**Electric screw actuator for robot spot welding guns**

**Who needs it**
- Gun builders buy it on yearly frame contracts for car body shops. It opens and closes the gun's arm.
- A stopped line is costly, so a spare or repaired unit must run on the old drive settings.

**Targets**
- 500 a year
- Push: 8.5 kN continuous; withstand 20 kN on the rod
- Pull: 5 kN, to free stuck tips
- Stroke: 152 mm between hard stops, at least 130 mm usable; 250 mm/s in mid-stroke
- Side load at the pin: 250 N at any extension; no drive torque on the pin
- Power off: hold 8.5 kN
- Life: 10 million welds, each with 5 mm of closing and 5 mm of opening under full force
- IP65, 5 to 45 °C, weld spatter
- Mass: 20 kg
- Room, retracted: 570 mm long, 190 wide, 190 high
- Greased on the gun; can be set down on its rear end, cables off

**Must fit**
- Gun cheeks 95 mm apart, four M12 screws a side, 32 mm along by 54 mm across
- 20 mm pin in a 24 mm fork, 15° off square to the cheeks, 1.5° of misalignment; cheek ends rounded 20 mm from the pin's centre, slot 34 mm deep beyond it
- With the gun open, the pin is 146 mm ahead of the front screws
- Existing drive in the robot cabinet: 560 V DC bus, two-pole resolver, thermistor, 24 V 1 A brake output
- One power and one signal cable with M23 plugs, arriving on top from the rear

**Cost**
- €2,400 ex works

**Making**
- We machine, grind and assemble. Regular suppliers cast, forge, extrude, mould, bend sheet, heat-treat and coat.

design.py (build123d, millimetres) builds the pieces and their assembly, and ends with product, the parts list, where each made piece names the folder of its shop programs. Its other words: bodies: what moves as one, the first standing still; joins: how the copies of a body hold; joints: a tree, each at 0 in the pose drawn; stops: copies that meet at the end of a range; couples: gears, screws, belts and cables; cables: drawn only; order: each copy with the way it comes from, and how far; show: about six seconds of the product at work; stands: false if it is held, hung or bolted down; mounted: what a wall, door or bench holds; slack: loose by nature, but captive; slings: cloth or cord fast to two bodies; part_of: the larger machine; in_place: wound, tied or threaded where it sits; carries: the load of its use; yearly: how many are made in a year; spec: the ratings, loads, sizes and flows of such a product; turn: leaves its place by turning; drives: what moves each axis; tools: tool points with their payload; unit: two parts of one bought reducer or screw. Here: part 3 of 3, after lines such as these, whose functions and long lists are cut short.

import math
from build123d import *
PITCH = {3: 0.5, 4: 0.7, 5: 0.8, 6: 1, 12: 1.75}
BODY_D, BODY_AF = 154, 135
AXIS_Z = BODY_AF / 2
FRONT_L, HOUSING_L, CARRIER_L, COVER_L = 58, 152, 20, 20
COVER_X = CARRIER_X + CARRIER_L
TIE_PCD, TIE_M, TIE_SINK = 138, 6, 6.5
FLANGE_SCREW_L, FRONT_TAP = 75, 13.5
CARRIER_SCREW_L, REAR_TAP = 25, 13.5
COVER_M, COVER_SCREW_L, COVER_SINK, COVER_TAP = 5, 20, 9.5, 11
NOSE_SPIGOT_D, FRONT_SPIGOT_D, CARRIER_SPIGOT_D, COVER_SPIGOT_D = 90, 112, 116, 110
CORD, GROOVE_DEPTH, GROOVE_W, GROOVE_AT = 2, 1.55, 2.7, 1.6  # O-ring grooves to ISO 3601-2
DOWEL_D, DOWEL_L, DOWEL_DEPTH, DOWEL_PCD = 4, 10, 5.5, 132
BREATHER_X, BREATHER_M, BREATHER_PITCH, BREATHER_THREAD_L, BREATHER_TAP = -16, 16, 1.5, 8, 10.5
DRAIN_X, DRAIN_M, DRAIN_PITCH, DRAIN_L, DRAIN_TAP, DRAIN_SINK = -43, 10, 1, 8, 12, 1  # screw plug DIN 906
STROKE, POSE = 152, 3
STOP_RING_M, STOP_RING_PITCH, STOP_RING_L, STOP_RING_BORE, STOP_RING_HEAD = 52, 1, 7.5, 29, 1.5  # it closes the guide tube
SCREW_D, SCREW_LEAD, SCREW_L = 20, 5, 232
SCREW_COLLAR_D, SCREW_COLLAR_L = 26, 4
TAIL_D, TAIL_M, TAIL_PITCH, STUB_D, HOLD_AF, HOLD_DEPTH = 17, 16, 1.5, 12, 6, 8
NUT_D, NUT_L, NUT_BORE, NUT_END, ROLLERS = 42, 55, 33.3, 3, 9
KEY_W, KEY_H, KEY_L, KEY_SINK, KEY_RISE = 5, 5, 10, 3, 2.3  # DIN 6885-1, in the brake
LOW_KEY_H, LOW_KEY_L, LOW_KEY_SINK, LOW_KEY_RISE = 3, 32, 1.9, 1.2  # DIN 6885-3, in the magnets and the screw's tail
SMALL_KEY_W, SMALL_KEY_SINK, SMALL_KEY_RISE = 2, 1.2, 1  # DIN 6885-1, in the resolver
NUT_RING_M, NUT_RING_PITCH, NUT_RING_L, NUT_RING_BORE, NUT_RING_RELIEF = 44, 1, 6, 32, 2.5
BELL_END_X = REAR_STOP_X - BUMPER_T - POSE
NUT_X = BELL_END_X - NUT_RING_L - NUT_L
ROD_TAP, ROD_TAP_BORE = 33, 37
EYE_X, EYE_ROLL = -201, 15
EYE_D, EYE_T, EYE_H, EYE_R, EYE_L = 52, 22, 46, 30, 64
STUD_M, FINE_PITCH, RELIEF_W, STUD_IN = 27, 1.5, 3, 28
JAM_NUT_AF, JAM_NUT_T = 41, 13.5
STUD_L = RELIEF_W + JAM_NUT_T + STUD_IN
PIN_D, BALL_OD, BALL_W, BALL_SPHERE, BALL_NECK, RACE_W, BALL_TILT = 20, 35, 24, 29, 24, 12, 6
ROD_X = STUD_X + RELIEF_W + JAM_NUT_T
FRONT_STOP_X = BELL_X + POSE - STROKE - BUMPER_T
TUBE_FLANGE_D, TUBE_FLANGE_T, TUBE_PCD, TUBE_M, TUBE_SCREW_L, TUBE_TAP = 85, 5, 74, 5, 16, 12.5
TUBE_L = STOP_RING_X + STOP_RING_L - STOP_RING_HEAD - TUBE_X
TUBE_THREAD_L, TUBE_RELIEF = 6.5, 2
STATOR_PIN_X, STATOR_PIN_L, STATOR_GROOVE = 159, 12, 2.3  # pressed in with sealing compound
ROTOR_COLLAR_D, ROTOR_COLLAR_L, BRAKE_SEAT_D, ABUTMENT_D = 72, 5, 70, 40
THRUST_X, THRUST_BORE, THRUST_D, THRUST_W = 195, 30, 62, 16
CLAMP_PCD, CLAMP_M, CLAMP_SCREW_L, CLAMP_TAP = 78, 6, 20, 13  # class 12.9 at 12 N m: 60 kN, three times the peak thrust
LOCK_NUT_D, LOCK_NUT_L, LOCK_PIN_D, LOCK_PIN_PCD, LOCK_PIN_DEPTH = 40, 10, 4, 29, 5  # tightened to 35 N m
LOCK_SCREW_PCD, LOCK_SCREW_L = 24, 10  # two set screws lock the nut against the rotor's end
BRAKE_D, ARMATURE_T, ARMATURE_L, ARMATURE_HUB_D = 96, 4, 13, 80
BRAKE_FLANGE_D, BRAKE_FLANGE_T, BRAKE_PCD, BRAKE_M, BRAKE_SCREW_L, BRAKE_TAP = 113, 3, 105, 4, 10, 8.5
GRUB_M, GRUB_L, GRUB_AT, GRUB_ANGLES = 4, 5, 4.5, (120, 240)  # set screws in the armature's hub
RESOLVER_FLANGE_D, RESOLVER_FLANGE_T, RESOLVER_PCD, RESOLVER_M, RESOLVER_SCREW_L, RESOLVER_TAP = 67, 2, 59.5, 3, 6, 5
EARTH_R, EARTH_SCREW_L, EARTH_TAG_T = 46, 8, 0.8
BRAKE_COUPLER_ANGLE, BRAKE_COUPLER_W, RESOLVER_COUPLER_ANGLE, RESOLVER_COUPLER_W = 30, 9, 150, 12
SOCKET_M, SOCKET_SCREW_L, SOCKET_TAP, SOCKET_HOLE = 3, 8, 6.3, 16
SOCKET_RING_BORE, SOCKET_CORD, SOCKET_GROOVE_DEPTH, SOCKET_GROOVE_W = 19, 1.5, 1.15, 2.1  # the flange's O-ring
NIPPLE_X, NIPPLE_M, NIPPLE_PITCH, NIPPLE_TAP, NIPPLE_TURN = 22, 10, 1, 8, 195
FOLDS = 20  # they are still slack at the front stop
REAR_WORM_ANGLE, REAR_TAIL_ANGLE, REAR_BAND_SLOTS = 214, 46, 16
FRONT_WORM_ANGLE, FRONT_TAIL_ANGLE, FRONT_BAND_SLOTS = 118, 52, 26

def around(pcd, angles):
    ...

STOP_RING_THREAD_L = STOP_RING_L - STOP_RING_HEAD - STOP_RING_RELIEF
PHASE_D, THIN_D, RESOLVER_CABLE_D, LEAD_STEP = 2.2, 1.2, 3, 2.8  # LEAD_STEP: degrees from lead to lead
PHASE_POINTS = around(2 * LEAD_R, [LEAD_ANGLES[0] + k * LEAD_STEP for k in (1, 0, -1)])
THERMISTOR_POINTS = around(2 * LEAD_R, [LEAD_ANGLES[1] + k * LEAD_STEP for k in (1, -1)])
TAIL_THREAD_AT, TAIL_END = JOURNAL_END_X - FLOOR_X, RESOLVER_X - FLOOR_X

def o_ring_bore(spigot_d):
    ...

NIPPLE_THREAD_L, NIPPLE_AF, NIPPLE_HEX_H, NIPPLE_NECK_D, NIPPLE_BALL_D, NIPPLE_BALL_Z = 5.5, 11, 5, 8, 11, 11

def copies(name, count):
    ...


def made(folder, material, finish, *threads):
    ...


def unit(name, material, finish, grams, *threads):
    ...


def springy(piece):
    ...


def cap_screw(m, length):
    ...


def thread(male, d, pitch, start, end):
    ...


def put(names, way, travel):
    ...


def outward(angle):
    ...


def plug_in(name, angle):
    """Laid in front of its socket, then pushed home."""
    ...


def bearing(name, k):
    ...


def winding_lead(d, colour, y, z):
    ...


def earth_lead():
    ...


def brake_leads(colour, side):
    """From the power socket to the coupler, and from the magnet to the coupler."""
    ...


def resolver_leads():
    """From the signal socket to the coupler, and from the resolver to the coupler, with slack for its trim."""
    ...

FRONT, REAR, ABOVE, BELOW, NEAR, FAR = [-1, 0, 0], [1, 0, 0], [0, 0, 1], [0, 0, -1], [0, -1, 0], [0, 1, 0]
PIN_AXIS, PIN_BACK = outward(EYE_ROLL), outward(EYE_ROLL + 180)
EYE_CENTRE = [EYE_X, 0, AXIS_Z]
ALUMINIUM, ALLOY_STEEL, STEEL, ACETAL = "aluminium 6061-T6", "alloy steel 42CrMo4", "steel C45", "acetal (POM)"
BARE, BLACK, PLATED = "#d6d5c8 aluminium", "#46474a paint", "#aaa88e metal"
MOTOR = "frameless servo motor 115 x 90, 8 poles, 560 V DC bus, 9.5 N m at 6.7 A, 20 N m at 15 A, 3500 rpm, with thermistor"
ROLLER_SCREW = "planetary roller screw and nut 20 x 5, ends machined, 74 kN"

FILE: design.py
THRUST_BEARING = "angular contact ball bearing 7206-B-2RS, 30 x 62 x 16, sealed and greased for life, ground for pairing"
FRONT_BEARING = "thin section ball bearing 61813-2RZ/C3, 65 x 85 x 10, sealed and greased for life"
BRAKE = "permanent-magnet holding brake 11 N m, 24 V 0.75 A, bore 70"
RESOLVER = "frameless resolver 52 x 14, 2 poles, 7 V 10 kHz"
BRAKE_COUPLER = "keyed latching coupler with two plugs, 2 poles, 50 V 3 A, on pegs"
RESOLVER_COUPLER = "keyed latching coupler with two plugs, 6 poles, 50 V 1 A, on pegs"
EYE_BEARING = "spherical plain bearing GEM 20 ES, 20 x 35, inner ring 24 wide"
POWER_SOCKET = "M23 power connector, rotatable elbow receptacle, 6 pins, 630 V 28 A"
SIGNAL_SOCKET = "M23 signal connector, rotatable elbow receptacle, 12 pins, 160 V 7 A"
BELLOWS = f"sewn bellows boot of coated glass cloth, 80 x 56, {FOLDS} folds, 45 to 220 long, cuffs 70 and 48"
REAR_CLAMP, FRONT_CLAMP, STAINLESS = "worm-drive hose clamp 57-76", "worm-drive hose clamp 38-57", "stainless steel 304"
RATED_TORQUE, PEAK_TORQUE, RPM, EFFICIENCY = 9.5, 20, 3500, 0.8
NEWTONS_PER_NM = round(2 * math.pi * EFFICIENCY / SCREW_LEAD) * 1000
THRUST = 8500  # at the eye; guides and seals may take the other 1000 N that the motor gives

product = {
    "name": "Servo linear screw actuator",
    "yearly": 500,
    "part_of": "robot spot welding gun",
    "pieces": {
        "Nose": made("nose", ALUMINIUM, BARE),
        "Front housing": made("front_housing", ALUMINIUM, BLACK),
        "Motor housing": made("motor_housing", "aluminium 6063-T6", BLACK),
        "Bearing carrier": made("bearing_carrier", ALUMINIUM, BLACK),
        "Rear cover": made("rear_cover", ALUMINIUM, BLACK),
        "Rotor": made("rotor", ALLOY_STEEL, "steel"),
        "Lock nut": made("lock_nut", ALLOY_STEEL, "blackened steel", thread(False, TAIL_M, TAIL_PITCH, 0, LOCK_NUT_L)),
        "Clamp ring": made("clamp_ring", STEEL, "blackened steel"),
        "Lead guard": made("lead_guard", "phenolic laminate", "brown plastic"),
        "Tip bush": made("tip_bush", ACETAL, "white plastic"),
        "Bumper": made("bumper", "rubber NBR", "black rubber"),
        "Rod": made("rod", ALLOY_STEEL, "blackened steel", thread(False, STUD_M, FINE_PITCH, 0, ROD_TAP),
                    thread(False, NUT_RING_M, NUT_RING_PITCH, NUT_X + NUT_L - ROD_X, BELL_END_X - ROD_X)),
        "Nut ring": made("nut_ring", STEEL, "blackened steel", thread(True, NUT_RING_M, NUT_RING_PITCH, 0, NUT_RING_L)),
        "Guide tube": made("guide_tube", STEEL, "steel", thread(False, STOP_RING_M, STOP_RING_PITCH, TUBE_L - TUBE_THREAD_L, TUBE_L)),
        "Stop ring": made("stop_ring", STEEL, "blackened steel", thread(True, STOP_RING_M, STOP_RING_PITCH, 0, STOP_RING_THREAD_L)),
        "Guide ring": springy(made("guide_ring", ACETAL, "white plastic")),
        "Guide key": made("guide_key", "phosphor bronze", "bronze"),
        "Scraper": made("scraper", "brass C360", "brass"),
        "Eye": made("eye", ALLOY_STEEL, "#948a7c metal", thread(True, STUD_M, FINE_PITCH, EYE_L + RELIEF_W, EYE_L + STUD_L)),
        "Eye shield": made("eye_shield", "free-cutting steel 11SMnPb30", "blackened steel"),
        "Stator stack": unit(MOTOR, "laminated silicon steel", "steel", 2590),
        "Stator winding": unit(MOTOR, "copper, potted", "copper", 1020),
        "Rotor magnets": unit(MOTOR, "steel ring with neodymium magnets", "nickel", 805),
        "Roller screw": unit(ROLLER_SCREW, "bearing steel", "bright steel", 685, thread(True, SCREW_D, SCREW_LEAD, -SCREW_L, -SCREW_COLLAR_L),
                             thread(True, TAIL_M, TAIL_PITCH, TAIL_THREAD_AT, TAIL_END)),
        "Roller nut": unit(ROLLER_SCREW, "bearing steel", "grey steel", 360, thread(False, SCREW_D, SCREW_LEAD, 0, NUT_L)),
        "Thrust bearing outer ring": unit(THRUST_BEARING, "bearing steel", "ground steel", 100),
        "Thrust bearing inner ring": unit(THRUST_BEARING, "bearing steel", "ground steel", 62),
        "Thrust bearing balls": unit(THRUST_BEARING, "steel balls in a cage", "bright steel", 38),
        "Front bearing outer ring": unit(FRONT_BEARING, "bearing steel", "ground steel", 60),
        "Front bearing inner ring": unit(FRONT_BEARING, "bearing steel", "ground steel", 50),
        "Front bearing balls": unit(FRONT_BEARING, "steel balls in a cage", "bright steel", 20),
        "Wave spring": unit("bearing preload wave spring washer 79 x 84.5 x 1.1, 4.7 high when free, 250 N", "spring steel", "blackened steel", 6),
        "Shim": unit("shim ring DIN 988 50 x 62 x 0.5", "spring steel", "steel", 4),
        "Front shaft seal": unit("rotary shaft seal 64 x 80 x 8, type A, FKM", "rubber FKM", "brown rubber", 28),
        "Brake magnet": unit(BRAKE, "steel with coil and magnets", "zinc steel", 620),

        "Brake armature": unit(BRAKE, "steel", "grey steel", 185, *[
            {"male": False, "d": GRUB_M, "pitch": PITCH[GRUB_M], "from": [*inner, GRUB_AT], "to": [*outer, GRUB_AT]}
            for inner, outer in zip(around(BRAKE_SEAT_D, GRUB_ANGLES), around(ARMATURE_HUB_D, GRUB_ANGLES))]),
        "Resolver stator": unit(RESOLVER, "steel and copper", "red paint", 130),
        "Resolver rotor": unit(RESOLVER, "steel and copper", "steel", 50),
        "Brake coupler": unit(BRAKE_COUPLER, "PBT with tinned contacts", "white plastic", 0.7),
        "Brake plug": unit(BRAKE_COUPLER, "PBT with tinned contacts", "white plastic", 0.3),
        "Resolver coupler": unit(RESOLVER_COUPLER, "PBT with gilt contacts", "black plastic", 0.9),
        "Resolver plug": unit(RESOLVER_COUPLER, "PBT with gilt contacts", "black plastic", 0.5),
        "Rod bush": unit("wrapped composite bush 35 x 39 x 30", "mild steel strip with sintered bronze and PTFE lining", "bronze", 52),
        "Rod seal": unit("hydraulic rod seal 35 x 45 x 7, polyurethane u-cup, 400 bar", "polyurethane 93 shore a", "blue", 4),
        "Eye bearing race": unit(EYE_BEARING, "bearing steel", "blackened steel", 31),
        "Eye bearing ball": unit(EYE_BEARING, "bearing steel", "blackened steel", 45),
        "Bellows": unit(BELLOWS, "fabric", "#948c6c fabric", 96),
        "Bellows cuff": unit(BELLOWS, "fabric", "#b8b49e fabric", 3),
        "Rear clamp band": springy(unit(REAR_CLAMP, STAINLESS, "stainless steel", 19)),
        "Rear clamp worm": unit(REAR_CLAMP, STAINLESS, "stainless steel", 15),
        "Front clamp band": springy(unit(FRONT_CLAMP, STAINLESS, "stainless steel", 11)),
        "Front clamp worm": unit(FRONT_CLAMP, STAINLESS, "stainless steel", 15),
        "Power socket base": unit(POWER_SOCKET, "zinc", PLATED, 16),
        "Power socket elbow": unit(POWER_SOCKET, "zinc", PLATED, 72),
        "Power socket contacts": unit(POWER_SOCKET, "PBT with brass pins", "black plastic", 8),
        "Signal socket base": unit(SIGNAL_SOCKET, "zinc", PLATED, 16),
        "Signal socket elbow": unit(SIGNAL_SOCKET, "zinc", PLATED, 62),
        "Signal socket contacts": unit(SIGNAL_SOCKET, "PBT with brass pins", "black plastic", 7),
        "Signal socket seal": unit(SIGNAL_SOCKET, "rubber FKM", "#4fa890 rubber", 0.4),
        "Signal socket cap": unit(SIGNAL_SOCKET, "zinc", PLATED, 7),
        "Grease nipple": unit("grease nipple M10x1, 45 degrees, ball body", "zinc steel", "brass", 12, thread(True, NIPPLE_M, NIPPLE_PITCH, -NIPPLE_THREAD_L, 0)),
        "Breather": unit("breather plug M16x1.5 with seal and water-repellent sintered filter, IP65, 20 l/min at 35 mbar", STAINLESS, "stainless steel", 18,
                         thread(True, BREATHER_M, BREATHER_PITCH, -BREATHER_THREAD_L, 0)),
        "Drain plug": unit("taper screw plug DIN906 M10x1, steel, hexagon socket 5", "mild steel S235", "blackened steel", 3.9,
                           {**thread(True, DRAIN_M, DRAIN_PITCH, 0, -DRAIN_L), "taper": "1:16"}),
        "Code label": unit("self-adhesive label 30 x 14, blank", "PET", "white plastic", 0.1),
        "Rating label": unit("self-adhesive label 69 x 20, blank", "PET", "white plastic", 0.4),
        "Jam nut": unit("thin hexagon nut DIN 439 B M27x1.5", "steel", "zinc steel", 96, thread(False, STUD_M, FINE_PITCH, 0, JAM_NUT_T)),
        "Earth tag": unit("ring terminal M4, 1.5 mm2, bent", "copper", "tin", 0.8),
        "Tail key": unit(f"parallel key DIN 6885-3 A {KEY_W} x {LOW_KEY_H} x {LOW_KEY_L}", STEEL, "steel", 3.6),
        "Magnet key": unit(f"parallel key DIN 6885-3 A {KEY_W} x {LOW_KEY_H} x {LOW_KEY_L}", STEEL, "steel", 3.6),
        "Brake key": unit(f"parallel key DIN 6885 A {KEY_W} x {KEY_H} x {KEY_L}", STEEL, "steel", 1.8),
        "Resolver key": unit(f"parallel key DIN 6885 A {SMALL_KEY_W} x {SMALL_KEY_W} x {KEY_L}", STEEL, "steel", 0.3),
        "Shaft circlip": unit("shaft circlip DIN 471 12 x 1, groove 11.5 x 1.1", "spring steel", "blackened steel", 0.5),
        "Bore circlip": springy(unit("two-turn spiral retaining ring for a 47 bore, without lugs, 4 wide, groove 49.5 x 1.85", "spring steel", "blackened steel", 6)),
        "Nose O-ring": {"bought": f"ORING {o_ring_bore(NOSE_SPIGOT_D)}x{CORD}"},
        "Housing O-ring": {"bought": f"ORING {o_ring_bore(FRONT_SPIGOT_D)}x{CORD}"},
        "Carrier O-ring": {"bought": f"ORING {o_ring_bore(CARRIER_SPIGOT_D)}x{CORD}"},
        "Cover O-ring": {"bought": f"ORING {o_ring_bore(COVER_SPIGOT_D)}x{CORD}"},
        "Socket O-ring": {"bought": f"ORING {SOCKET_RING_BORE}x{SOCKET_CORD}"},
        "Dowel": {"bought": f"ISO2338 {DOWEL_D}x{DOWEL_L}"},
        "Stator pin": {"bought": f"ISO2338 {DOWEL_D}x{STATOR_PIN_L}"},
        "Flange screw": cap_screw(TIE_M, FLANGE_SCREW_L),
        "Carrier screw": cap_screw(TIE_M, CARRIER_SCREW_L),
        "Cover screw": cap_screw(COVER_M, COVER_SCREW_L),
        "Clamp ring screw": cap_screw(CLAMP_M, CLAMP_SCREW_L),
        "Guide tube screw": cap_screw(TUBE_M, TUBE_SCREW_L),
        "Brake screw": cap_screw(BRAKE_M, BRAKE_SCREW_L),
        "Earth screw": cap_screw(BRAKE_M, EARTH_SCREW_L),
        "Resolver screw": cap_screw(RESOLVER_M, RESOLVER_SCREW_L),
        "Armature set screw": {"bought": f"ISO4026 M{GRUB_M}x{GRUB_L}", "finish": "blackened steel"},
        "Lock nut set screw": {"bought": f"ISO4026 M{GRUB_M}x{LOCK_SCREW_L}", "finish": "blackened steel"},
        "Socket screw": {"bought": f"ISO7380 M{SOCKET_M}x{SOCKET_SCREW_L}", "finish": "zinc steel"},
    },
    "bodies": {
        "frame": ["Motor housing-1"],
        "rod": ["Rod-1", "Roller nut-1", "Nut ring-1", "Guide ring-1", *copies("Guide key", 2), "Jam nut-1", "Eye-1", *copies("Eye shield", 2),
                "Eye bearing race-1", "Bellows cuff-1", "Front clamp band-1", "Front clamp worm-1"],
        "rotor": ["Rotor-1", "Rotor magnets-1", "Roller screw-1", "Tail key-1", "Lock nut-1", "Tip bush-1", *copies("Shaft circlip", 2), "Magnet key-1", "Resolver key-1",
                  "Brake armature-1", "Brake key-1", *copies("Armature set screw", 2), "Resolver rotor-1", *copies("Thrust bearing inner ring", 2),
                  "Front bearing inner ring-1", *copies("Lock nut set screw", 2)],
        "ball": ["Eye bearing ball-1"],
    },
    "joints": [
        {"name": "stroke", "type": "slide", "on": "frame", "moves": "rod", "at": [FRONT_STOP_X, 0, AXIS_Z], "axis": FRONT, "range": [-POSE, STROKE - POSE]},
        {"name": "rotor", "type": "hinge", "on": "frame", "moves": "rotor", "at": [THRUST_X + THRUST_W, 0, AXIS_Z], "axis": REAR},
        {"name": "eye", "type": "ball", "on": "rod", "moves": "ball", "at": EYE_CENTRE, "axis": PIN_AXIS,
         "range": {"tilt": [-BALL_TILT, BALL_TILT], "lean": [-BALL_TILT, BALL_TILT], "turn": [-180, 180]}, "slack": True},
    ],
    "couples": [{"follows": "rotor", "drive": "stroke", "ratio": 360 / SCREW_LEAD, "between": ["Roller screw-1", "Roller nut-1"], "unit": True}],
    "stops": [{"joint": "stroke", "at": -POSE, "between": ["Rod-1", "Bumper-2"]}, {"joint": "stroke", "at": STROKE - POSE, "between": ["Rod-1", "Bumper-1"]}],
    "drives": [{"joint": "stroke", "by": ["Stator stack-1", "Rotor magnets-1"], "rated": RATED_TORQUE * NEWTONS_PER_NM, "peak": PEAK_TORQUE * NEWTONS_PER_NM,
                "speed": round(RPM * SCREW_LEAD / 60), "brake": True}],
    "tools": [{"on": "Eye-1", "at": EYE_CENTRE, "payload_kg": 25}],  # the side load that the guides allow, 3% of the thrust
    "slings": [["Bellows-1", "frame", "rod"]],
    # All screws, the nut ring and the stop ring go in with medium threadlocker; it isn't listed as a join
    "joins": [
        ["Stator stack-1", "Motor housing-1", "press"], ["Stator pin-1", "Motor housing-1", "press"], ["Lead guard-1", "Motor housing-1", "glue"],
        ["Rotor magnets-1", "Rotor-1", "glue"], ["Bumper-1", "Nose-1", "glue"], ["Bumper-2", "Stop ring-1", "glue"],
        ["Code label-1", "Motor housing-1", "glue"], ["Rating label-1", "Motor housing-1", "glue"],
        ["Rod bush-1", "Nose-1", "press"], ["Front shaft seal-1", "Front housing-1", "press"],
        ["Brake coupler-1", "Clamp ring-1", "press"], ["Resolver coupler-1", "Clamp ring-1", "press"],
        ["Front bearing inner ring-1", "Rotor-1", "press"], ["Eye bearing race-1", "Eye-1", "press"],
        *[[name, "Rotor-1", "press"] for name in copies("Thrust bearing inner ring", 2)],
        *[[name, "Eye-1", "press"] for name in copies("Eye shield", 2)],
        *[[name, "Rod-1", "press"] for name in copies("Guide key", 2)],
        *[[name, seat, "press"] for name, seat in zip(copies("Dowel", 4), ("Front housing-1", "Motor housing-1", "Motor housing-1", "Bearing carrier-1"))],
        ["Rear clamp band-1", "Bellows-1", "clamp"], ["Front clamp band-1", "Bellows cuff-1", "clamp"], ["Bellows-1", "Bellows cuff-1", "sew"],
    ],
    # Supply, all from the servo drive in the robot's cabinet, whose stop circuit removes torque and drops the brake:
    #   motor: three phases from the 560 V DC bus, 6.7 A rated and 15 A peak, on 1.5 mm2 leads that end in the power socket's keyed insert
    #   earth: 1.5 mm2 from the power socket to its own screw on the bearing carrier, under the cover
    #   brake: 24 V 0.75 A from the drive's brake output, two leads from the power socket by way of the brake coupler
    #   resolver: 7 V 10 kHz and the sine and cosine pairs, one six-core lead from the signal socket by way of the resolver coupler
    #   thermistor: 5 V 1 mA from the drive's temperature input, two leads that end in the signal socket's keyed insert
    "cables": [
        *[winding_lead(PHASE_D, colour, *point) for colour, point in zip(("black", "white", "red"), PHASE_POINTS)],
        earth_lead(),
        *brake_leads("red", -1), *brake_leads("blue", 1),
        *[winding_lead(THIN_D, "yellow", *point) for point in THERMISTOR_POINTS],
        *resolver_leads(),
    ],
    "order": [
        put("Motor housing-1", ABOVE, 10),
        put("Stator pin-1", FAR, 15),
        put(["Stator stack-1", "Stator winding-1"], REAR, 160),
        put("Dowel-2", FRONT, 10),
        put("Dowel-3", REAR, 10),
        # The sockets are wired while the housing is open at the rear
        put(copies("Socket O-ring", 2), ABOVE, 10),
        put(["Power socket base-1", "Signal socket base-1"], ABOVE, 10),
        put(copies("Socket screw", 8), ABOVE, 20),
        put(["Power socket elbow-1", "Power socket contacts-1"], ABOVE, 15),
        put(["Signal socket elbow-1", "Signal socket contacts-1", "Signal socket seal-1", "Signal socket cap-1"], ABOVE, 15),
        put("Lead guard-1", REAR, 45),
        {"group": "rotor cartridge", "steps": [
            put("Bearing carrier-1", ABOVE, 10),
            put(bearing("Thrust bearing", 1), REAR, 50),
            put(bearing("Thrust bearing", 2), REAR, 35),
            put("Shim-1", REAR, 20),
            put("Clamp ring-1", REAR, 20),
            put(copies("Clamp ring screw", 6), REAR, 30),
            put(["Brake coupler-1", "Resolver coupler-1"], REAR, 12),
            put("Dowel-4", REAR, 10),
            {"put": ["Carrier O-ring-1"], "in_place": "opened"},
            put("Brake magnet-1", FRONT, 30),
            put(copies("Brake screw", 4), FRONT, 30),
            plug_in("Brake plug-1", BRAKE_COUPLER_ANGLE - 90),
            {"group": "rotor", "steps": [
                put("Rotor-1", ABOVE, 10),
                put("Magnet key-1", FAR, 10),
                put("Rotor magnets-1", FRONT, 150),
                put("Brake key-1", FAR, 10),
                put("Brake armature-1", REAR, 52)]},
            put("@rotor", FRONT, 40),
            # The brake's gap is set here, with the rotor pressed home in its bearings
            *[put(name, outward(angle), 20) for name, angle in zip(copies("Armature set screw", 2), GRUB_ANGLES)]]},
        put("@rotor cartridge", REAR, 195),  # the sockets' plugs and the earth tag are fed through its windows before it closes the housing
        put(copies("Carrier screw", 8), REAR, 35),
        put("Earth tag-1", REAR, 25),
        put("Earth screw-1", REAR, 25),
        plug_in("Brake plug-2", BRAKE_COUPLER_ANGLE + 90),
        put(bearing("Front bearing", 1), FRONT, 25),
        {"group": "front housing", "steps": [
            put("Front housing-1", ABOVE, 10),
            put("Front shaft seal-1", REAR, 50),
            put("Wave spring-1", REAR, 40),
            put("Dowel-1", FRONT, 10),
            {"put": ["Nose O-ring-1", "Housing O-ring-1"], "in_place": "opened"}]},
        put("@front housing", FRONT, 50),
        {"group": "nose and rod", "steps": [
            {"group": "rod", "steps": [
                put("Rod-1", ABOVE, 10),
                {"group": "screw set", "steps": [
                    put(["Roller screw-1", "Roller nut-1"], ABOVE, 10),
                    put("Tip bush-1", FRONT, 15),
                    {"put": ["Shaft circlip-1"], "in_place": "opened"}]},
                put("@screw set", REAR, 235),
                {"put": ["Guide ring-1"], "in_place": "opened"},
                put("Guide key-1", NEAR, 15),
                put("Guide key-2", FAR, 15),
                put("Nut ring-1", REAR, 100),
                {"group": "guide tube", "steps": [
                    put("Guide tube-1", ABOVE, 10),
                    {"group": "rear stop", "steps": [put("Stop ring-1", ABOVE, 10), put("Bumper-2", FRONT, 10)]},
                    put("@rear stop", REAR, 15)]},
                put("@guide tube", REAR, 280)]},
            put("@rod", ABOVE, 10),
            {"group": "nose", "steps": [
                put("Nose-1", ABOVE, 10),
                put("Rod bush-1", REAR, 100),
                put("Bumper-1", REAR, 70),
                put("Rod seal-1", FRONT, 16),
                put("Scraper-1", FRONT, 10),
                {"put": ["Bore circlip-1"], "in_place": "opened"}]},  # it is wound into its groove
            put("@nose", FRONT, 150),
            put(copies("Guide tube screw", 6), REAR, 40)]},
        put("@nose and rod", FRONT, 250),
        put(copies("Flange screw", 8), FRONT, 85),
        put("Tail key-1", REAR, 62),
        put("Lock nut-1", REAR, 30),
        put(copies("Lock nut set screw", 2), REAR, 30),
        put("Resolver rotor-1", REAR, 18),
        put("Resolver key-1", REAR, 15),
        {"put": ["Shaft circlip-2"], "in_place": "opened"},
        put("Resolver stator-1", REAR, 18),
        put(copies("Resolver screw", 3), REAR, 16),  # tightened at the null, while direct current in two phases holds the rotor
        plug_in("Resolver plug-1", RESOLVER_COUPLER_ANGLE + 90),
        plug_in("Resolver plug-2", RESOLVER_COUPLER_ANGLE - 90),
        {"group": "cover", "steps": [put("Rear cover-1", ABOVE, 10), {"put": ["Cover O-ring-1"], "in_place": "opened"}]},
        put("@cover", REAR, 22),
        put(copies("Cover screw", 4), REAR, 32),
        put(["Bellows-1", "Bellows cuff-1"], FRONT, 80),
        {"group": "eye", "steps": [
            put("Eye-1", ABOVE, 10),
            put(["Eye bearing race-1", "Eye bearing ball-1"], PIN_AXIS, 28),
            put("Eye shield-1", PIN_AXIS, 10),
            put("Eye shield-2", PIN_BACK, 10),
            put("Jam nut-1", REAR, 45)]},
        put("@eye", FRONT, 65),  # the rod is run out and the bellows pushed back while two spanners tighten the jam nut
        {"put": ["Rear clamp band-1", "Front clamp band-1"], "in_place": "opened"},
        put("Rear clamp worm-1", outward(REAR_WORM_ANGLE), 15),
        put("Front clamp worm-1", outward(FRONT_WORM_ANGLE), 15),
        put("Grease nipple-1", ABOVE, 10),
        put(["Breather-1", "Drain plug-1"], BELOW, 25),
        put("Code label-1", ABOVE, 5),
        put("Rating label-1", ABOVE, 5),
    ],
    "show": [{"move": {"stroke": 130}, "seconds": 1.5}, {"move": {"stroke": 145}, "seconds": 1}, {"move": {"stroke": 146}, "seconds": 0.7},
             {"move": {"stroke": 100}, "seconds": 0.6}, {"move": {"stroke": 146}, "seconds": 0.9}, {"move": {"stroke": 0}, "seconds": 1.5}],
    "stands": False,
    "mounted": ["Nose-1"],
    "carries": [{"on": ["Eye-1"], "newtons": THRUST, "way": REAR}],
    "spec": {
        "size": [COVER_X + COVER_L - EYE_X + EYE_R, BODY_AF, None],
        "grams": 20000,
        "volts": 560, "ip": 65,  # the breather holds the grease room within 0.03 bar of the air outside
        "work": [{"drive": "stroke", "by": "motor", "out": "stroke", "travel": STROKE, "newtons": THRUST, "rated": RATED_TORQUE * NEWTONS_PER_NM}],
        "loads": [{"on": "Eye-1", "newtons": PEAK_TORQUE * NEWTONS_PER_NM, "way": REAR, "at": EYE_CENTRE}],
    },
}
